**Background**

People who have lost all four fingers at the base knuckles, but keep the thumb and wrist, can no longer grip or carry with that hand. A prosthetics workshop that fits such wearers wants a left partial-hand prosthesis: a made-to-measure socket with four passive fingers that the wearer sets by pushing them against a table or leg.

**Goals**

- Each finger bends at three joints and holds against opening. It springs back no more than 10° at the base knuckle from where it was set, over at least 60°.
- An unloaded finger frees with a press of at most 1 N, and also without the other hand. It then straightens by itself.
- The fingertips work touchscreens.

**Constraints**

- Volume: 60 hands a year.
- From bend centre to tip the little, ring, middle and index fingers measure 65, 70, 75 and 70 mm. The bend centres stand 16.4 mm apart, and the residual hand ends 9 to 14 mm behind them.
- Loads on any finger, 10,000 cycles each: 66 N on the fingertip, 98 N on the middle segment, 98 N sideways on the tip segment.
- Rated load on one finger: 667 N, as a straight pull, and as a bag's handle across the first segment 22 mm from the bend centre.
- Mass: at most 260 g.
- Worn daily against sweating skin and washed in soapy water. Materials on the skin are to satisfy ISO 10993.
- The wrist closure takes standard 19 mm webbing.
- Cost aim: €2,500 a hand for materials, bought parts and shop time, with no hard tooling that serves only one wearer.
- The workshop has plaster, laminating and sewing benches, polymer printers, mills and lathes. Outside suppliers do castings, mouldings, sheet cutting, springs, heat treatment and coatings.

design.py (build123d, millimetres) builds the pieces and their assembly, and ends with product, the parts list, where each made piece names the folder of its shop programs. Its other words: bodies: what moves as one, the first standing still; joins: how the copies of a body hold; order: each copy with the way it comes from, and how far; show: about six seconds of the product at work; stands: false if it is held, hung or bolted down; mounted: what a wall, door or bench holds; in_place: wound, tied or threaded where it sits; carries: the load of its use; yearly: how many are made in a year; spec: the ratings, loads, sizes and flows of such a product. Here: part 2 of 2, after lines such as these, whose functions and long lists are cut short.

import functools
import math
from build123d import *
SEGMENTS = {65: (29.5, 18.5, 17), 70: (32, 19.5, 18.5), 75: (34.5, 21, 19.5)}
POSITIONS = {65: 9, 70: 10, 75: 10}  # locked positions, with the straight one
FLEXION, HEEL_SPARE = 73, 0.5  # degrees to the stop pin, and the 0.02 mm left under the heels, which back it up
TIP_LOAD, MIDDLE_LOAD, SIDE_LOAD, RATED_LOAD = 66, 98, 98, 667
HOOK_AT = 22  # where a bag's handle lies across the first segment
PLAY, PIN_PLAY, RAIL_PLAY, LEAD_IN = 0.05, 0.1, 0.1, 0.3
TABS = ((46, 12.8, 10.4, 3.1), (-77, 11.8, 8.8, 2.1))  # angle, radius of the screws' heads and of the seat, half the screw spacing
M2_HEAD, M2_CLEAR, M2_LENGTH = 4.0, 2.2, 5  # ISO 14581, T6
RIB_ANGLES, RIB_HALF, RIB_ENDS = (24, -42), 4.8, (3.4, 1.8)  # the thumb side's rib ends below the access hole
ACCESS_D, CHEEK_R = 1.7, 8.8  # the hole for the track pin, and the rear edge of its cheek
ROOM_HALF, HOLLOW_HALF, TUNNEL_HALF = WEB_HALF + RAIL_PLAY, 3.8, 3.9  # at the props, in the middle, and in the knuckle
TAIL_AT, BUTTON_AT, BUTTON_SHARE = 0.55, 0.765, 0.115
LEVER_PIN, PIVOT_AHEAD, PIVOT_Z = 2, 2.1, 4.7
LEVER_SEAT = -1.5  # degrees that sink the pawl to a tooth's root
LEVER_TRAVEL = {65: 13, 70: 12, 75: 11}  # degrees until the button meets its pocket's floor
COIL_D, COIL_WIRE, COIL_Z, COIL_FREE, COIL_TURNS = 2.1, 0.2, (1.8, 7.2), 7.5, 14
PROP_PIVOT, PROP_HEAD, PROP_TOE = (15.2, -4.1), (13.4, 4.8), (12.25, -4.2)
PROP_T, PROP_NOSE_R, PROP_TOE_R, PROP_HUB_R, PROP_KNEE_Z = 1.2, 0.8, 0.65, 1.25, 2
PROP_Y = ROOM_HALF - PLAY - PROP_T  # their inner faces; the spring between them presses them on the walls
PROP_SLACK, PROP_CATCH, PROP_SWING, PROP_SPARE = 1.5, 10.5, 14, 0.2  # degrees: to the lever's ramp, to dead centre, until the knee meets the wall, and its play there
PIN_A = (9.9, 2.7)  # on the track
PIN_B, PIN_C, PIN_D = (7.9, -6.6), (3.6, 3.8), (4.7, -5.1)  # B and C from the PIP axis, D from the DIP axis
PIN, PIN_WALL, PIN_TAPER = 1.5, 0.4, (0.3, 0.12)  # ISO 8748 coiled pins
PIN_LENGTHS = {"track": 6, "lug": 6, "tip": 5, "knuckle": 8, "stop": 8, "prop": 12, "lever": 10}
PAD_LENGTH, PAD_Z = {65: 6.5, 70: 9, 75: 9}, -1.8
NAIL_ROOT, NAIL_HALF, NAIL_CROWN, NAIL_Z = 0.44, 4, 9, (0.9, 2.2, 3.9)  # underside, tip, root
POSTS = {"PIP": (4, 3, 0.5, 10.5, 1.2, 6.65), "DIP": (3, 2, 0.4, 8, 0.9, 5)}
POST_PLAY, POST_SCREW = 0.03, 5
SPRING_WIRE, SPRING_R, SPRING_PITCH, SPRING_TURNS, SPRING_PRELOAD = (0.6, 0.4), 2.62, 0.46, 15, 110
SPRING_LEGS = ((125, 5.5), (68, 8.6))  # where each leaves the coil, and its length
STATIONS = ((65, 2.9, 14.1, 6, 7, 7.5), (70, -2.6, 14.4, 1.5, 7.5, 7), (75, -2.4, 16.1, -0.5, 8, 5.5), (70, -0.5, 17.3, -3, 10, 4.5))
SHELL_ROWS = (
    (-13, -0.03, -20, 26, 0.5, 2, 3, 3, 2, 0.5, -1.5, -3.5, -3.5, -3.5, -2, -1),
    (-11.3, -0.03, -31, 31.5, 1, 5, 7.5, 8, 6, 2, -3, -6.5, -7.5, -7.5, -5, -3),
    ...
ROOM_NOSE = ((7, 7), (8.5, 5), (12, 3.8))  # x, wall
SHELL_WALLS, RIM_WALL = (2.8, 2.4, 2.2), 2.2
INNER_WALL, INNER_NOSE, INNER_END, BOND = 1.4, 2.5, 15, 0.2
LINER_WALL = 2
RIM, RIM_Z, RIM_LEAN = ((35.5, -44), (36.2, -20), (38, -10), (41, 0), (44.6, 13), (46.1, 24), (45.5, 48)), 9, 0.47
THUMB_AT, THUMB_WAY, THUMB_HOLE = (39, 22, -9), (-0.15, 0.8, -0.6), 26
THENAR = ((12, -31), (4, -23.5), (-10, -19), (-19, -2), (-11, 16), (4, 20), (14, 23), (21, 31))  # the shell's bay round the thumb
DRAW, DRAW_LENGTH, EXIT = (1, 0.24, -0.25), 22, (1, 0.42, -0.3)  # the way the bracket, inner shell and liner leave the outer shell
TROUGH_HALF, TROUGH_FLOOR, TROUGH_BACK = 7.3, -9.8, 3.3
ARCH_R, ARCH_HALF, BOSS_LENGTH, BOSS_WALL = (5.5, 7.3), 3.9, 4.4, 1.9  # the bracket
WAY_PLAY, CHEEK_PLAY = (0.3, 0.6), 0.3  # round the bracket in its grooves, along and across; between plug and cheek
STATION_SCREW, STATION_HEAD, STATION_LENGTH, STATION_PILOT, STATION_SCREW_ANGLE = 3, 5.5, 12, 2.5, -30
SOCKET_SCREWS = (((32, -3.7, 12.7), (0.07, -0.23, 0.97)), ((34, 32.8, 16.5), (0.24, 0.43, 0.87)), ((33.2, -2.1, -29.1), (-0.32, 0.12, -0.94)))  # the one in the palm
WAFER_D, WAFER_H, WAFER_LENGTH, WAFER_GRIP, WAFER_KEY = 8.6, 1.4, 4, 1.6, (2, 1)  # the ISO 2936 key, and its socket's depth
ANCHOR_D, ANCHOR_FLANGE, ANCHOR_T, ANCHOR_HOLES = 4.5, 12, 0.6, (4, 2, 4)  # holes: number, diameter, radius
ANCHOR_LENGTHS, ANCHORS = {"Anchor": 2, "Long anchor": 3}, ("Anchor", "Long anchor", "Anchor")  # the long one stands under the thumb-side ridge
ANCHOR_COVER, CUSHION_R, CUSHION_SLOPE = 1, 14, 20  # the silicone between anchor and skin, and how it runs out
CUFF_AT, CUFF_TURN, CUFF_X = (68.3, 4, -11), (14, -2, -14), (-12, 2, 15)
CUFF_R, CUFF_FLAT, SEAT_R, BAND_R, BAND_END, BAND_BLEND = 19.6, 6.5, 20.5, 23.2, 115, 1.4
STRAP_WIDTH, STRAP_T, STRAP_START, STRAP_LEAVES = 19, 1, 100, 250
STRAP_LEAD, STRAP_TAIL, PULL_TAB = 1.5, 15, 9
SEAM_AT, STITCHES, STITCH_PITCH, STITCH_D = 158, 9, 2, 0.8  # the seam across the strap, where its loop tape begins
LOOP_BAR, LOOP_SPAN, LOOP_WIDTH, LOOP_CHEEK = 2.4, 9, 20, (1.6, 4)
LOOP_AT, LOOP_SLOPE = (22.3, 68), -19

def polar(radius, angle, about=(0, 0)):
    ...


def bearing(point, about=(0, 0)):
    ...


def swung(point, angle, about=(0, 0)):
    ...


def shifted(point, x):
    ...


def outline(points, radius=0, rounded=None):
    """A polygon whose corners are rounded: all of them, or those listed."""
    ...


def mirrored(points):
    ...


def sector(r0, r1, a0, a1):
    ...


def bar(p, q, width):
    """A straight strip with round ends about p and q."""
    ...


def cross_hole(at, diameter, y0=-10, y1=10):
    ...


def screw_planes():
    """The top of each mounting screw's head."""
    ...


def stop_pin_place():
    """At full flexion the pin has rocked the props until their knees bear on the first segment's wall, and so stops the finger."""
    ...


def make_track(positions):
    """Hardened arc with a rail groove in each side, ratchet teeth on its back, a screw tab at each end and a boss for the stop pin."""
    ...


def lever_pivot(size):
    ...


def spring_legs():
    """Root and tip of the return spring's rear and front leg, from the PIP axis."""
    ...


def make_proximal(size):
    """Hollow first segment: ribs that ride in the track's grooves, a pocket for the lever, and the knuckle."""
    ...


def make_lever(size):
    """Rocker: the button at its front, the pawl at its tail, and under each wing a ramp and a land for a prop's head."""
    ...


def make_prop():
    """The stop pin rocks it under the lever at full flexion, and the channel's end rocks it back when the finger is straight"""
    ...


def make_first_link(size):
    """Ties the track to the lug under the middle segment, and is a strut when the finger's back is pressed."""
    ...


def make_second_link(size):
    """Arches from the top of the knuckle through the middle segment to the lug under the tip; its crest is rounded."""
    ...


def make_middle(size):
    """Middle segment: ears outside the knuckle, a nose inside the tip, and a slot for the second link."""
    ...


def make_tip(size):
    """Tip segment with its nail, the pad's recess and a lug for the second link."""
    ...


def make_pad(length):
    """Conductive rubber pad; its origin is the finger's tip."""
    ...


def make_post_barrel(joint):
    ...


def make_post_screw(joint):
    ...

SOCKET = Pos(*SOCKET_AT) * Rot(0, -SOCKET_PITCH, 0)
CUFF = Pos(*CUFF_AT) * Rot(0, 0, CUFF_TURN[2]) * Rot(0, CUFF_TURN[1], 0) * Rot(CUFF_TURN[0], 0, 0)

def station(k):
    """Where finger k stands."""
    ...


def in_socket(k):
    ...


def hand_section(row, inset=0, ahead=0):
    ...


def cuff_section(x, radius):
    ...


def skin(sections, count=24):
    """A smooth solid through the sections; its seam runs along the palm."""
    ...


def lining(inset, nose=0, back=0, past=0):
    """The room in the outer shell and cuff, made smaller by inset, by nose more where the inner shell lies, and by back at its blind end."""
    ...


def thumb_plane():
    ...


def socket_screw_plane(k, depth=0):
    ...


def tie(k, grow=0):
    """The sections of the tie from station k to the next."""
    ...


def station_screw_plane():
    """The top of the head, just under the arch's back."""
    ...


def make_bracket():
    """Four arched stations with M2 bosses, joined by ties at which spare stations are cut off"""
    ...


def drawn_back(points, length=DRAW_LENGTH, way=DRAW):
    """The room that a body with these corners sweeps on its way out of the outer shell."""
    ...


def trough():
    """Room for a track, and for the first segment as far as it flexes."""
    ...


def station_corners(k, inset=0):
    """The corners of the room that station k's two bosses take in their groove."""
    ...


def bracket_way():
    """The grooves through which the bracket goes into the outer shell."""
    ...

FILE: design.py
@functools.cache
def make_outer_shell():
    with BuildPart() as shell:
        add(skin([hand_section(row) for row in SHELL_ROWS] + [cuff_section(x, CUFF_R + RIM_WALL) for x in CUFF_X[:2]]))
        with BuildSketch(Plane((-20 * RIM_LEAN, 0, RIM_Z + 20))):
            with BuildLine():
                Spline(*RIM)
                Polyline(RIM[-1], (100, RIM[-1][1]), (100, RIM[0][1]), RIM[0])
            make_face()
        extrude(amount=80, dir=(RIM_LEAN, 0, -1), mode=Mode.SUBTRACT)
        split(bisect_by=Plane(CUFF * Plane.YZ.offset(-STRAP_WIDTH / 2 - 1.5).location), keep=Keep.BOTTOM)
        add(lining(-BOND, back=-BOND), mode=Mode.SUBTRACT)
        with BuildSketch(thumb_plane().offset(-4)):
            with BuildLine():
                Spline(*THENAR)
                Polyline(THENAR[-1], (50, THENAR[-1][1]), (50, THENAR[0][1]), THENAR[0])
            make_face()
        extrude(amount=40, dir=THUMB_WAY, mode=Mode.SUBTRACT)
        add([in_socket(k) * trough() for k in range(4)], mode=Mode.SUBTRACT)
        for way in bracket_way():
            add(way, mode=Mode.SUBTRACT)
        for diameter, top, bottom in ((WAFER_D + 0.4, -3, 0), (3.4, -2, 6), (ANCHOR_D + 1, WAFER_GRIP, 5)):
            add([Solid.make_cylinder(diameter / 2, bottom - top, socket_screw_plane(k, bottom)) for k in range(3)], mode=Mode.SUBTRACT)
    return shell.part


@functools.cache
def station_room():
    """What a plug leaves free: the bracket's station, and the way of track and cheeks."""
    (top, _, high, _), (bottom, _, low, _) = TABS
    flank = BOSS_LENGTH / 2 + PLAY
    upper, lower = ([swung((r, side * v), angle) for r, v in ((3, flank), (seat - LEAD_IN, flank), (seat - LEAD_IN, TROUGH_BACK), (16, TROUGH_BACK))]
                    for angle, seat, side in ((top, high, 1), (bottom, low, -1)))
    with BuildPart(mode=Mode.PRIVATE) as room:
        with BuildSketch(Plane.XZ):
            add(outline([*upper, (20, -5), *lower[::-1]]))
            add(sector(CHEEK_R - CHEEK_PLAY, 16, bottom, RIB_ANGLES[1] - FLEXION - 5))
            Circle(ARCH_R[0] - PLAY, mode=Mode.SUBTRACT)
        extrude(amount=TROUGH_HALF + 1, both=True)
        with Locations(station_screw_plane()):
            Cylinder(STATION_PILOT / 2, 2 * STATION_LENGTH, align=(Align.CENTER, Align.CENTER, Align.MAX))
    return room.part


@functools.cache
def make_inner_shell():
    """A cap over the liner's end. A plug for each station fills its groove in the outer shell, and backs the arch and both bosses"""
    with BuildPart() as shell:
        add(lining(0))
        for k in range(4):
            add(drawn_back(station_corners(k, BOND), INNER_NOSE + ROOM_NOSE[0][0] - in_socket(k).position.X + 2))
        split(bisect_by=Plane.YZ.offset(INNER_END), keep=Keep.BOTTOM)
        add([in_socket(k) * station_room() for k in range(4)], mode=Mode.SUBTRACT)
        for start, middle, last in (tie(k, BOND) for k in range(3)):
            add([drawn_back(middle + end, -4) for end in (start, last)], mode=Mode.SUBTRACT)
        add(lining(INNER_WALL, back=INNER_NOSE), mode=Mode.SUBTRACT)
    return shell.part


def loop_bars():
    """The loop's bar in the liner's band, and the one that the strap goes round, in the cuff's section."""
    held = polar(*LOOP_AT, (CUFF_FLAT, 0))
    return held, polar(LOOP_SPAN, LOOP_SLOPE, held)


def strap_path():
    """The strap's middle line from the band round the wrist, through the loop and back: its bends as
    (centre, radius, first angle, last angle), with a negative radius where it turns clockwise."""
    near, far, first = (-CUFF_FLAT, 0), (CUFF_FLAT, 0), SEAT_R + STRAP_T / 2 + PLAY
    second = first + STRAP_T + 3 * PLAY
    wraps = [(near, first), (far, first), (loop_bars()[1], -(LOOP_BAR + STRAP_T) / 2 - PLAY), (far, -second), (near, -second)]
    headings = [STRAP_START + 90, *(bearing(q, p) - math.degrees(math.asin((s - r) / math.dist(p, q))) for (p, r), (q, s) in zip(wraps, wraps[1:])), STRAP_LEAVES - 90]
    return [(centre, r, a - 90, a - 90 + math.copysign((b - a) * math.copysign(1, r) % 360, r)) for (centre, r), a, b in zip(wraps, headings, headings[1:])]


def strap_ends():
    (c0, r0, a0, _), (c1, r1, _, a1) = strap_path()[0], strap_path()[-1]
    return polar(STRAP_LEAD, a0 - 90, polar(r0, a0, c0)), polar(STRAP_TAIL, a1 + 90, polar(r1, a1, c1))


@functools.cache
def make_strap():
    """Hook-and-loop webbing, as it lies round the cuff."""
    bends, (start, end) = strap_path(), strap_ends()
    with BuildPart() as strap:
        with BuildSketch(Plane.YZ):
            with BuildLine():
                tips = []
                for side in (STRAP_T / 2, -STRAP_T / 2):
                    at, last = polar(side, bends[0][2], start), polar(side, bends[-1][3], end)
                    tips.append((at, last))
                    for centre, r, a0, a1 in bends:
                        Line(at, polar(r + side, a0, centre))
                        ThreePointArc(*(polar(r + side, a, centre) for a in (a0, (a0 + a1) / 2, a1)))
                        at = polar(r + side, a1, centre)
                    Line(at, last)
                for p, q in zip(*tips):
                    Line(p, q)
            make_face()
        extrude(amount=STRAP_WIDTH / 2, both=True)
        with BuildSketch(Plane((0, *polar(SEAT_R, SEAM_AT, bends[0][0])), x_dir=(1, 0, 0), z_dir=(0, *polar(1, SEAM_AT)))):
            with GridLocations(STITCH_PITCH, 0, STITCHES, 1):
                Circle(STITCH_D / 2)
        extrude(amount=2 * STRAP_T, mode=Mode.SUBTRACT)
    return strap.part


@functools.cache
def make_pull_tab():
    """Doubles the strap's free end."""
    with BuildPart() as tab:
        with BuildSketch():
            RectangleRounded(STRAP_WIDTH, PULL_TAB, 0.5)
        extrude(amount=STRAP_T)
    return tab.part


@functools.cache
def make_loop():
    """Two round bars between two cheeks."""
    thick, high = LOOP_CHEEK
    with BuildPart() as ring:
        with BuildSketch(Plane.YZ.offset(LOOP_WIDTH / 2), Plane.YZ.offset(-LOOP_WIDTH / 2 - thick)):
            SlotCenterToCenter(LOOP_SPAN, high)
        extrude(amount=thick)
        fillet([e for f in ring.faces().filter_by(Axis.X) for e in f.edges()], 0.5)
        with BuildSketch(Plane.YZ):
            with GridLocations(LOOP_SPAN, 0, 2, 1):
                Circle(LOOP_BAR / 2)
        extrude(amount=LOOP_WIDTH / 2, both=True)
    return ring.part


def cushion(k):
    """The flat swelling of the liner that buries anchor k."""
    depth, flat = WAFER_GRIP + ANCHOR_LENGTHS[ANCHORS[k]] + ANCHOR_T + ANCHOR_COVER, ANCHOR_FLANGE / 2 + ANCHOR_COVER
    rim = (CUSHION_R, (CUSHION_R - flat) * math.tan(math.radians(CUSHION_SLOPE)) - depth)
    with BuildPart(mode=Mode.PRIVATE) as swelling:
        with BuildSketch(Plane.XZ):
            add(outline([(0, 0), (0, -depth), (flat, -depth), rim, (CUSHION_R, 0)], 5, (2,)))
        revolve(axis=Axis.Z)
    return socket_screw_plane(k).location * swelling.part


@functools.cache
def liner_room():
    with BuildPart(mode=Mode.PRIVATE) as room:
        add(lining(LINER_WALL, INNER_WALL + BOND, INNER_NOSE + BOND + LINER_WALL, 2))
        add([cushion(k) for k in range(3)], mode=Mode.SUBTRACT)
    return room.part


@functools.cache
def liner_form():
    """The liner before it is hollowed: hand and cuff, the strap's seat, and the band that holds strap and loop."""
    near, far, held = (-CUFF_FLAT, 0), (CUFF_FLAT, 0), loop_bars()[0]
    half = STRAP_WIDTH / 2 + 0.3
    with BuildPart(mode=Mode.PRIVATE) as band:
        with BuildSketch(Plane.YZ):
            SlotCenterToCenter(2 * CUFF_FLAT, 2 * BAND_R)
            add(outline([near, far, polar(40, LOOP_AT[1], far), polar(40, BAND_END, near)]), mode=Mode.INTERSECT)
        extrude(amount=half, both=True)
        fillet([e for f in band.faces().filter_by(Axis.X) for e in f.edges() if e.center().Z > SEAT_R], BAND_BLEND)
        with BuildSketch(Plane.YZ):
            SlotCenterToCenter(2 * CUFF_FLAT, 2 * SEAT_R)
            with Locations(held):
                Circle(LOOP_BAR)
        extrude(amount=half, both=True)
        with BuildSketch(Plane.YZ):
            with Locations(near):
                add(sector(SEAT_R, SEAT_R + STRAP_T + 2 * PLAY, STRAP_START - 5, BAND_END + 5))
            with Locations(held):
                Circle(LOOP_BAR / 2 + PLAY)
            add(bar(held, polar(5, LOOP_SLOPE + 90, held), LOOP_BAR / 2))
        extrude(amount=half, both=True, mode=Mode.SUBTRACT)
    with BuildPart(mode=Mode.PRIVATE) as form:
        add([lining(0, INNER_WALL + BOND, INNER_NOSE + BOND), CUFF * band.part])
    return form.part


def anchor_place(k):
    return socket_screw_plane(k, WAFER_GRIP).location


def anchor_mouths():
    """The liner is open over each anchor's barrel and down its thread."""
    return [mouth for k in range(3) for mouth in (
        Solid.make_cylinder(ANCHOR_D / 2, 3, socket_screw_plane(k, WAFER_GRIP)),
        Solid.make_cylinder(1.5, ANCHOR_LENGTHS[ANCHORS[k]] + ANCHOR_T, socket_screw_plane(k, WAFER_GRIP + ANCHOR_LENGTHS[ANCHORS[k]] + ANCHOR_T)))]


@functools.cache
def make_liner():
    """Silicone sleeve over the residual hand and wrist, cast round the three anchors, with an opening for the thumb."""
    with BuildPart() as liner:
        add(liner_form())
        add(liner_room(), mode=Mode.SUBTRACT)
        add([Solid.make_cylinder(THUMB_HOLE / 2, 40, thumb_plane()), *anchor_mouths()], mode=Mode.SUBTRACT)
        add([anchor_place(k) * make_anchor(ANCHORS[k]) for k in range(3)], mode=Mode.SUBTRACT)
    return liner.part


@functools.cache
def make_anchor(kind):
    """M3 nut whose barrel bears on the shell; the liner's silicone runs through its flange and keeps it from turning"""
    count, diameter, radius = ANCHOR_HOLES
    with BuildPart() as anchor:
        with Locations((0, 0, -ANCHOR_LENGTHS[kind])):
            Cylinder(ANCHOR_FLANGE / 2, ANCHOR_T, align=(Align.CENTER, Align.CENTER, Align.MAX))
        chamfer(anchor.edges().filter_by(GeomType.CIRCLE), ANCHOR_T / 3)
        Cylinder(ANCHOR_D / 2, ANCHOR_LENGTHS[kind], align=(Align.CENTER, Align.CENTER, Align.MAX))
        Hole(1.5)
        with PolarLocations(radius, count):
            Hole(diameter / 2)
    return anchor.part


@functools.cache
def make_socket_screw():
    with BuildPart() as screw:
        Cylinder(WAFER_D / 2, WAFER_H, align=(Align.CENTER, Align.CENTER, Align.MIN))
        fillet(screw.edges().sort_by(Axis.Z)[-1], 0.5)
        Cylinder(1.5, WAFER_LENGTH, align=(Align.CENTER, Align.CENTER, Align.MAX))
        with BuildSketch(Plane.XY.offset(WAFER_H)):
            RegularPolygon(WAFER_KEY[0] / 2, 6, major_radius=False)
        extrude(amount=-WAFER_KEY[1], mode=Mode.SUBTRACT)
    return screw.part


# ---------------------------------------------------------------- springs, pins and screws

@functools.cache
def make_mounting_screw():
    """M2 x 5 countersunk six-lobe screw, from the top of its head."""
    with BuildPart() as screw:
        with BuildSketch(Plane.XZ):
            add(outline([(0, 0), (0, -M2_LENGTH), (0.8, -M2_LENGTH), (1, 0.2 - M2_LENGTH), (1, 1 - M2_HEAD / 2), (M2_HEAD / 2 - 0.1, -0.1), (M2_HEAD / 2 - 0.1, 0)]))
        revolve(axis=Axis.Z)
        with BuildSketch():
            Circle(0.88)
            with PolarLocations(0.98, 6):
                Circle(0.35, mode=Mode.SUBTRACT)
        extrude(amount=-0.7, mode=Mode.SUBTRACT)
    return screw.part


@functools.cache
def make_station_screw():
    """Countersunk six-lobe screw for plastics, from the top of its head."""
    shank, head = STATION_SCREW / 2, STATION_HEAD / 2
    with BuildPart() as screw:
        with BuildSketch(Plane.XZ):
            add(outline([(0, 0), (0, -STATION_LENGTH), (STATION_PILOT / 2 - 0.1, -STATION_LENGTH), (shank, 1 - STATION_LENGTH), (shank, shank - head), (head - 0.1, -0.1), (head - 0.1, 0)]))
        revolve(axis=Axis.Z)
        with BuildSketch():  # T8
            Circle(1.2)
            with PolarLocations(1.33, 6):
                Circle(0.47, mode=Mode.SUBTRACT)
        extrude(amount=-1, mode=Mode.SUBTRACT)
    return screw.part


@functools.cache
def make_dowel(place, diameter):
    """A solid pin with tapered ends, along Y."""
    half, (run, fall) = PIN_LENGTHS[place] / 2, PIN_TAPER
    with BuildPart() as pin:
        with BuildSketch():
            add(outline(mirrored([(0, half), (diameter / 2 - fall, half), (diameter / 2, half - run)])))
        revolve(axis=Axis.Y)
    return pin.part


@functools.cache
def make_pin(place):
    """A coiled spring pin of the heavy series, as it sits in its hole."""
    with BuildPart() as pin:
        add(make_dowel(place, PIN))
        add(cross_hole((0, 0), PIN - 2 * PIN_WALL), mode=Mode.SUBTRACT)
    return pin.part


@functools.cache
def make_lever_spring():
    with BuildPart() as spring:
        with BuildSketch():
            Circle(COIL_D / 2)
            Circle(COIL_D / 2 - COIL_WIRE, mode=Mode.SUBTRACT)
        extrude(amount=COIL_Z[1] - COIL_Z[0])
    return spring.part


def spring_wrap():
    """Degrees of coil between the legs, and half the coil's length."""
    wrap = 360 * SPRING_TURNS + SPRING_LEGS[0][0] - SPRING_LEGS[1][0]
    return wrap, wrap / 720 * SPRING_PITCH


@functools.cache
def make_return_spring():
    """Torsion spring round the PIP barrel; flexing the finger winds it tighter."""
    half, (depth, width) = spring_wrap()[1], SPRING_WIRE
    with BuildPart() as spring:
        with BuildSketch(Plane.XZ):
            Circle(SPRING_R + depth / 2)
            Circle(SPRING_R - depth / 2, mode=Mode.SUBTRACT)
        extrude(amount=half + width / 2, both=True)
        for (root, tip), (_, length), y in zip(spring_legs(), SPRING_LEGS, (-half, half)):
            with BuildSketch(Plane((root[0], y, root[1]), x_dir=(0, 1, 0), z_dir=(tip[0] - root[0], 0, tip[1] - root[1]))):
                Rectangle(width, depth - 0.02)
            extrude(amount=length)
    return spring.part


# ---------------------------------------------------------------- assembly

FINGERS = ("little", "ring", "middle", "index")
ANCHOR_COPIES = ("Anchor-1", "Long anchor-1", "Anchor-2")


def sized(*sizes):
    return [k for k in range(4) if STATIONS[k][0] in sizes]


def frame(k, joint, at=(0, 0), y=0):
    """A place in finger k, measured from its MCP (0), PIP (1) or DIP axis (2), or from its tip (3)."""
    return station(k) * Pos(sum(SEGMENTS[STATIONS[k][0]][:joint]) + at[0], y, at[1])


def post_place(k, joint, side):
    return frame(k, joint, y=side * POSTS[("PIP", "DIP")[joint - 1]][5]) * Rot(-90 * side, 0, 0)


def coil_place(k, z=COIL_Z[0]):
    return frame(k, 0, (BUTTON_AT * SEGMENTS[STATIONS[k][0]][0], z))


def prop_place(k, side):
    """On the props' pin, at the inner face of one of them; its Z points to the other."""
    return frame(k, 0, PROP_PIVOT, side * PROP_Y) * Rot(90 * side, 0, 0)


def loop_place():
    held, free = loop_bars()
    return SOCKET * CUFF * Pos(0, (held[0] + free[0]) / 2, (held[1] + free[1]) / 2) * Rot(LOOP_SLOPE, 0, 0)


def pull_tab_place():
    return SOCKET * CUFF * Pos(0, *strap_ends()[1]) * Rot(STRAP_LEAVES - 90, 0, 0) * Pos(0, -PULL_TAB / 2, STRAP_T / 2)


if __name__ == "__main__":
    assembly = Compound(children=[
        SOCKET * make_outer_shell(),  # Outer shell-1
        SOCKET * make_inner_shell(),  # Inner shell-1
        SOCKET * make_bracket(),  # Bracket-1
        SOCKET * make_liner(),  # Liner-1
        SOCKET * CUFF * make_strap(),  # Strap-1
        pull_tab_place() * make_pull_tab(),  # Pull tab-1
        loop_place() * make_loop(),  # Strap loop-1
        *[SOCKET * anchor_place(k) * make_anchor("Anchor") for k in (0, 2)],  # Anchor
        SOCKET * anchor_place(1) * make_anchor("Long anchor"),  # Long anchor-1
        *[frame(k, 0) * station_screw_plane().location * make_station_screw() for k in range(4)],  # Station screw
        *[SOCKET * socket_screw_plane(k).location * make_socket_screw() for k in range(3)],  # Socket screw
        *[frame(k, 0) * make_track(POSITIONS[65]) for k in sized(65)],  # Short track
        *[frame(k, 0) * make_track(POSITIONS[70]) for k in sized(70, 75)],  # Long track
        *[frame(k, 0) * plane.location * make_mounting_screw() for k in range(4) for plane in screw_planes()],  # Mounting screw
        *[frame(k, 0) * make_proximal(65) for k in sized(65)],  # Proximal 65
        *[frame(k, 0) * make_proximal(70) for k in sized(70)],  # Proximal 70
        *[frame(k, 0) * make_proximal(75) for k in sized(75)],  # Proximal 75
        *[frame(k, 0) * make_lever(65) for k in sized(65)],  # Lever 65
        *[frame(k, 0) * make_lever(70) for k in sized(70)],  # Lever 70
        *[frame(k, 0) * make_lever(75) for k in sized(75)],  # Lever 75
        *[frame(k, 0) * make_first_link(65) for k in sized(65)],  # First link 65
        *[frame(k, 0) * make_first_link(70) for k in sized(70)],  # First link 70
        *[frame(k, 0) * make_first_link(75) for k in sized(75)],  # First link 75
        *[frame(k, 1) * make_middle(65) for k in sized(65)],  # Middle 65
        *[frame(k, 1) * make_middle(70) for k in sized(70)],  # Middle 70
        *[frame(k, 1) * make_middle(75) for k in sized(75)],  # Middle 75
        *[frame(k, 1) * make_second_link(65) for k in sized(65)],  # Second link 65
        *[frame(k, 1) * make_second_link(70) for k in sized(70)],  # Second link 70
        *[frame(k, 1) * make_second_link(75) for k in sized(75)],  # Second link 75
        *[frame(k, 2) * make_tip(65) for k in sized(65)],  # Tip 65
        *[frame(k, 2) * make_tip(70) for k in sized(70)],  # Tip 70
        *[frame(k, 2) * make_tip(75) for k in sized(75)],  # Tip 75
        *[frame(k, 3) * make_pad(PAD_LENGTH[65]) for k in sized(65)],  # Short pad
        *[frame(k, 3) * make_pad(PAD_LENGTH[70]) for k in sized(70, 75)],  # Long pad
        *[frame(k, 0, y=side * (PROP_Y + PROP_T / 2)) * make_prop() for k in range(4) for side in (1, -1)],  # Prop
        *[prop_place(k, 1) * make_lever_spring() for k in range(4)],  # Prop spring
        *[coil_place(k) * make_lever_spring() for k in range(4)],  # Lever spring
        *[frame(k, 1) * make_return_spring() for k in range(4)],  # Return spring
        *[post_place(k, 1, 1) * make_post_barrel("PIP") for k in range(4)],  # PIP barrel
        *[post_place(k, 1, -1) * make_post_screw("PIP") for k in range(4)],  # PIP screw
        *[post_place(k, 2, 1) * make_post_barrel("DIP") for k in range(4)],  # DIP barrel
        *[post_place(k, 2, -1) * make_post_screw("DIP") for k in range(4)],  # DIP screw
        *[frame(k, 0, PIN_A) * make_pin("track") for k in range(4)],  # Track pin
        *[frame(k, 1, PIN_C) * make_pin("knuckle") for k in range(4)],  # Knuckle pin
        *[frame(k, 1, PIN_B) * make_pin("lug") for k in range(4)],  # Lug pin
        *[frame(k, 2, PIN_D) * make_pin("tip") for k in range(4)],  # Tip pin
        *[frame(k, 0, lever_pivot(STATIONS[k][0])) * make_dowel("lever", LEVER_PIN) for k in range(4)],  # Lever pin
        *[frame(k, 0, PROP_PIVOT) * make_pin("prop") for k in range(4)],  # Prop pin
        *[frame(k, 0, stop_pin_place()) * make_pin("stop") for k in range(4)],  # Stop pin
    ])


def point(place):
    return [round(v, 4) for v in place.position]


def way(place, x, y, z):
    return [round(v, 6) for v in (place * Pos(x, y, z)).position - place.position]

def finger(k):
    """What finger k adds to each list of the product."""
    name, size = FINGERS[k], STATIONS[k][0]
    kind, family = ("Short", sized(65)) if size == 65 else ("Long", sized(70, 75))
    track, pad = (f"{kind} {piece}-{family.index(k) + 1}" for piece in ("track", "pad"))
    proximal, lever, link1, middle, link2, tip = (f"{piece} {size}-{sized(size).index(k) + 1}" for piece in ("Proximal", "Lever", "First link", "Middle", "Second link", "Tip"))
    own = lambda piece: f"{piece}-{k + 1}"
    pin_b, pin_d, stop_pin = map(own, ("Lug pin", "Tip pin", "Stop pin"))
    props = {"near prop": f"Prop-{2 * k + 1}", "far prop": f"Prop-{2 * k + 2}"}  # on the little finger's side, and on the thumb's
    go = lambda x, y, z: way(station(k), x, y, z)
    put = lambda copy, x, y, z, travel=25: {"put": [copy], "from": go(x, y, z), "travel": travel}
    hinge = lambda joint, on, moves, at, **more: {"name": f"{name} {joint}", "type": "hinge", "on": on if on == "socket" else f"{name} {on}", "moves": f"{name} {moves}", "at": point(at), "axis": go(0, 1, 0), **more}
    rear_leg, front_leg = (point(frame(k, 1, leg[1], side * spring_wrap()[1])) for leg, side in zip(spring_legs(), (-1, 1)))
    slant = polar(1, bearing(shifted(PIN_B, SEGMENTS[size][0]), PIN_A))
    return {
        "bodies": [
            (f"{name} proximal", [proximal, *map(own, ("Lever pin", "Prop pin", "Knuckle pin", "Lever spring", "Prop spring", "Return spring"))]),
            (f"{name} middle", [middle, pin_b, own("PIP barrel"), own("PIP screw")]),
            (f"{name} tip", [tip, pad, pin_d, own("DIP barrel"), own("DIP screw")]),
            (f"{name} first link", [link1]), (f"{name} second link", [link2]), (f"{name} lever", [lever]), *((f"{name} {body}", [prop]) for body, prop in props.items())],
        "joins": [[own("Track pin"), track, "press"], [own("Knuckle pin"), proximal, "press"], [pin_b, middle, "press"], [pin_d, tip, "press"],
                  [own("Lever pin"), proximal, "press"], [own("Prop pin"), proximal, "press"], [stop_pin, track, "press"], [pad, tip, "snap"]],
        "joints": [
            hinge("MCP", "socket", "proximal", frame(k, 0), range=[0, FLEXION], holds_by=[lever, track]),  # it holds tooth by tooth; the last five degrees trip the release
            hinge("PIP", "proximal", "middle", frame(k, 1)),
            hinge("DIP", "middle", "tip", frame(k, 2)),
            hinge("first link", "socket", "first link", frame(k, 0, PIN_A)),
            hinge("second link", "proximal", "second link", frame(k, 1, PIN_C)),
            hinge("button", "proximal", "lever", frame(k, 0, lever_pivot(size)), range=[LEVER_SEAT, LEVER_TRAVEL[size]]),
            *(hinge(body, "proximal", body, frame(k, 0, PROP_PIVOT), range=[-PROP_SLACK, PROP_SWING]) for body in props)],
        "loops": [{"between": [f"{name} first link", f"{name} middle"], "at": point(frame(k, 1, PIN_B)), "axis": go(0, 1, 0)},
                  {"between": [f"{name} second link", f"{name} tip"], "at": point(frame(k, 2, PIN_D)), "axis": go(0, 1, 0)}],
        "followers": [*({"joint": f"{name} {body}", "between": [prop, track, stop_pin], "pushed": True} for body, prop in props.items()),
                      {"joint": f"{name} button", "between": [lever, track, *props.values()], "toward": -1}],
        "stops": [{"joint": f"{name} MCP", "at": 0, "between": [proximal, track]},
                  {"joint": f"{name} MCP", "at": FLEXION, "between": [middle, proximal]}],  # the heels; the link's play lets the stop pin bear first, through both props
        "springs": [{"copy": own("Lever spring"), "from": [f"{name} proximal", point(coil_place(k))], "to": [f"{name} lever", point(coil_place(k, COIL_Z[1]))]},
                    {"copy": own("Prop spring"), "from": [f"{name} near prop", point(prop_place(k, 1))], "to": [f"{name} far prop", point(prop_place(k, -1))]},
                    {"copy": own("Return spring"), "from": [f"{name} proximal", rear_leg], "to": [f"{name} middle", front_leg]}],
        "tools": [{"on": pad, "at": point(frame(k, 3)), "payload_kg": round(TIP_LOAD / 9.81, 1)}],
        "loads": [{"on": tip, "newtons": TIP_LOAD, "way": go(0, 0, 1), "at": point(frame(k, 3, (-4, PAD_Z)))},
                  {"on": middle, "newtons": MIDDLE_LOAD, "way": go(0, 0, 1), "at": point(frame(k, 2, (-6, -4.5)))},
                  {"on": tip, "newtons": SIDE_LOAD, "way": go(0, 1, 0), "at": point(frame(k, 2, (NAIL_ROOT * SEGMENTS[size][2], -1), -5))},
                  {"on": proximal, "newtons": RATED_LOAD, "way": go(1, 0, 0), "at": point(frame(k, 1))},
                  {"on": proximal, "newtons": RATED_LOAD, "way": go(0, 0, 1), "at": point(frame(k, 0, (HOOK_AT, -7), ROOM_HALF))}],  # hung in the hooked finger
        "order": [
            {"group": name, "steps": [
                {"put": [proximal]}, *(put(copy, -1, 0, 0) for copy in (*props.values(), own("Prop spring"))), put(own("Prop pin"), 0, -1, 0),
                {"put": [track], "turn": {"at": point(frame(k, 0)), "axis": go(0, 1, 0), "angle": -135}, "from": go(-1, 0, 0.5), "travel": 20},
                put(stop_pin, 0, -1, 0),
                put(link1, slant[0], 0, slant[1], 45), put(own("Track pin"), 0, -1, 0),
                put(own("Lever spring"), 0, 0, 1), put(lever, 0, 0, 1), put(own("Lever pin"), 0, -1, 0),
                {"put": [own("Return spring")], "path": [go(1.8, 0, -0.9), go(25, 0, 0)]}, put(link2, 1, 0, 0.5), put(own("Knuckle pin"), 0, -1, 0),
                put(middle, 1, 0, 0.2, 35), put(own("PIP barrel"), 0, 1, 0), put(own("PIP screw"), 0, -1, 0), put(pin_b, 0, -1, 0),
                put(tip, 1, 0, 0), put(own("DIP barrel"), 0, 1, 0), put(own("DIP screw"), 0, -1, 0), put(pin_d, 0, -1, 0), put(pad, 0, 0, -1)]},
            put(f"@{name}", 1, 0, -0.3, 30),
            *({"put": [f"Mounting screw-{4 * k + n + 1}"], "from": way(station(k) * plane.location, 0, 0, 1), "travel": 15} for n, plane in enumerate(screw_planes()))],
    }


def of_fingers(key):
    return [entry for k in range(4) for entry in finger(k)[key]]


def made(folder, material="titanium grade 2", finish="titanium", **more):
    return {"folder": folder, "material": material, "finish": finish, **more}


def hardened(piece):
    """Pawl and links carry up to 1,220 N in a grip, and the pawl 1,900 N under the rated load: hardened stainless steel, tumbled as dull as the segments."""
    return made(piece.lower().replace(" ", "_"), "stainless steel 420")


def thread(male, d, pitch, z0, z1):
    return [{"male": male, "d": d, "pitch": pitch, "from": [0, 0, z0], "to": [0, 0, z1]}]


def post_pieces(joint):
    barrel, d, pitch, head, _, grip = POSTS[joint]
    brass = {"material": "brass C360", "finish": "brass"}
    return {f"{joint} barrel": {"bought": f"binding post barrel {barrel} x {2 * grip:g}, M{d}, head {head}", **brass, "threads": thread(False, d, pitch, -2 * grip, POST_SCREW + 1.5 - 2 * grip)},
            f"{joint} screw": {"bought": f"binding post screw M{d} x {POST_SCREW}, head {head}, thread lock", **brass, "threads": thread(True, d, pitch, 0, -POST_SCREW)}}


def bought_pin(kind, diameter, place):
    return {"bought": f"{kind} {diameter} x {PIN_LENGTHS[place]}", "material": "stainless steel 420", "finish": "stainless steel"}


def flexed(*angles):
    return {f"{name} MCP": angle for name, angle in zip(FINGERS, angles)}


product = {
    "name": "Partial-hand prosthesis with four ratcheting fingers",
    "yearly": 60,
    "pieces": {
        "Outer shell": made("outer_shell", "PA12", "#1c1b20 paint"),
        "Inner shell": made("inner_shell", "PA12", "dark grey paint"),  # graphite paint, from the station screws over its inside, couples the fingers to the wearer for touch screens
        "Bracket": made("bracket", "stainless steel 420", "stainless steel"),
        "Liner": made("liner", "silicone", "#fbd9dc plastic"),
        "Strap": made("strap", "fabric", "black fabric"),
        "Pull tab": made("pull_tab", "fabric", "black fabric"),
        **{piece: made(piece.lower().replace(" ", "_"), "stainless steel 303", "stainless steel", threads=thread(False, 3, 0.5, 0, -length - ANCHOR_T)) for piece, length in ANCHOR_LENGTHS.items()},
        **{f"{piece} {size}": made(f"{piece.lower()}_{size}") for piece in ("Proximal", "Middle", "Tip") for size in SEGMENTS},
        **{piece: hardened(piece) for piece in ("Short track", "Long track", "Prop")},
        **{f"{piece} {size}": hardened(f"{piece} {size}") for piece in ("Lever", "First link", "Second link") for size in SEGMENTS},
        "Short pad": made("short_pad", "rubber", "black rubber"), "Long pad": made("long_pad", "rubber", "black rubber"),  # a conductive, carbon-filled compound
        **{piece: made("lever_spring", "stainless spring steel 301", "stainless steel") for piece in ("Lever spring", "Prop spring")},
        "Return spring": made("return_spring", "stainless spring steel 301", "stainless steel"),
        "Strap loop": {"bought": "acetal strap loop 20 mm", "material": "acetal (POM)", "finish": "black plastic"},
        "Socket screw": {"bought": f"wafer head socket screw M3 x {WAFER_LENGTH}, thread lock", "material": "stainless steel 304", "finish": "stainless steel", "threads": thread(True, 3, 0.5, 0, -WAFER_LENGTH)},
        "Mounting screw": {"bought": f"ISO 14581 countersunk Torx screw M2 x {M2_LENGTH}, thread lock", "material": "stainless steel 304", "finish": "stainless steel", "threads": thread(True, 2, 0.4, -1, -M2_LENGTH)},
        "Station screw": {"bought": f"countersunk Torx thread-forming screw for plastics {STATION_SCREW} x {STATION_LENGTH}", "material": "stainless steel 304", "finish": "stainless steel",
                          "threads": thread(True, STATION_SCREW, -1.3, (STATION_SCREW - STATION_HEAD) / 2, -STATION_LENGTH)},
        **post_pieces("PIP"), **post_pieces("DIP"),
        **{f"{place.title()} pin": bought_pin("ISO 8748 heavy coiled spring pin", PIN, place) for place in ("track", "knuckle", "lug", "tip", "prop", "stop")},
        "Lever pin": bought_pin("ISO 8734 hardened dowel pin", LEVER_PIN, "lever"),
    },
    "bodies": {"socket": ["Outer shell-1"], **dict(of_fingers("bodies"))},
    "joins": [["Bracket-1", "Inner shell-1", "glue"], ["Bracket-1", "Outer shell-1", "glue"], ["Inner shell-1", "Outer shell-1", "glue"],
              *([anchor, "Liner-1", "overmould"] for anchor in ANCHOR_COPIES),
              ["Strap loop-1", "Liner-1", "snap"],  # the slit is then closed with silicone adhesive
              ["Strap-1", "Liner-1", "sew"],  # its end is also bedded in silicone, and its tail holds on itself by hook and loop
              ["Pull tab-1", "Strap-1", "sew"], *of_fingers("joins")],
    **{key: of_fingers(key) for key in ("joints", "loops", "followers", "stops", "springs", "tools")},
    "order": [
        {"put": ["Outer shell-1"]},
        {"group": "frame", "steps": [{"put": ["Inner shell-1"]}, {"put": ["Bracket-1"], "from": way(station(1), 1, 0, -0.3), "travel": 25},
                                     *({"put": [f"Station screw-{k + 1}"], "from": way(station(k) * station_screw_plane().location, 0, 0, 1), "travel": 20} for k in range(4))]},
        {"put": ["@frame"], "path": [way(SOCKET, *Vector(DRAW) * DRAW_LENGTH), way(SOCKET, *Vector(EXIT) * 60)]},
        {"group": "sleeve", "steps": [{"put": list(ANCHOR_COPIES)}, {"put": ["Liner-1"], "in_place": "poured"}]},
        {"put": ["@sleeve"], "from": way(SOCKET, *DRAW), "travel": 70},  # folded, until the anchors' barrels drop into their recesses
        *({"put": [f"Socket screw-{k + 1}"], "from": way(SOCKET, *normal), "travel": 15} for k, (_, normal) in enumerate(SOCKET_SCREWS)),
        {"put": ["Strap loop-1"], "from": way(loop_place(), 0, 0, 1), "travel": 15},
        {"put": ["Strap-1"], "in_place": "threaded"},
        {"put": ["Pull tab-1"], "from": way(pull_tab_place(), 0, 0, 1), "travel": 10},
        *of_fingers("order")],
    "show": [{"move": flexed(34, 30, 22.5, 15), "seconds": 1.5}, {"move": flexed(68, 67.5, 67.5, 67.5), "seconds": 1.5},
             {"move": flexed(*4 * [FLEXION]), "seconds": 1}, {"move": flexed(0, 0, 0, 0), "seconds": 1.5}],
    "carries": [{"on": ["Proximal 75-1"], "newtons": RATED_LOAD, "way": way(station(sized(75)[0]), 0, 0, 1)}],
    "stands": False, "mounted": ["Liner-1"],  # on the wearer's hand
    "spec": {"grams": 200, "loads": finger(sized(75)[0])["loads"]},  # the mass is an estimate: four fingers of 25 g, and the socket
}
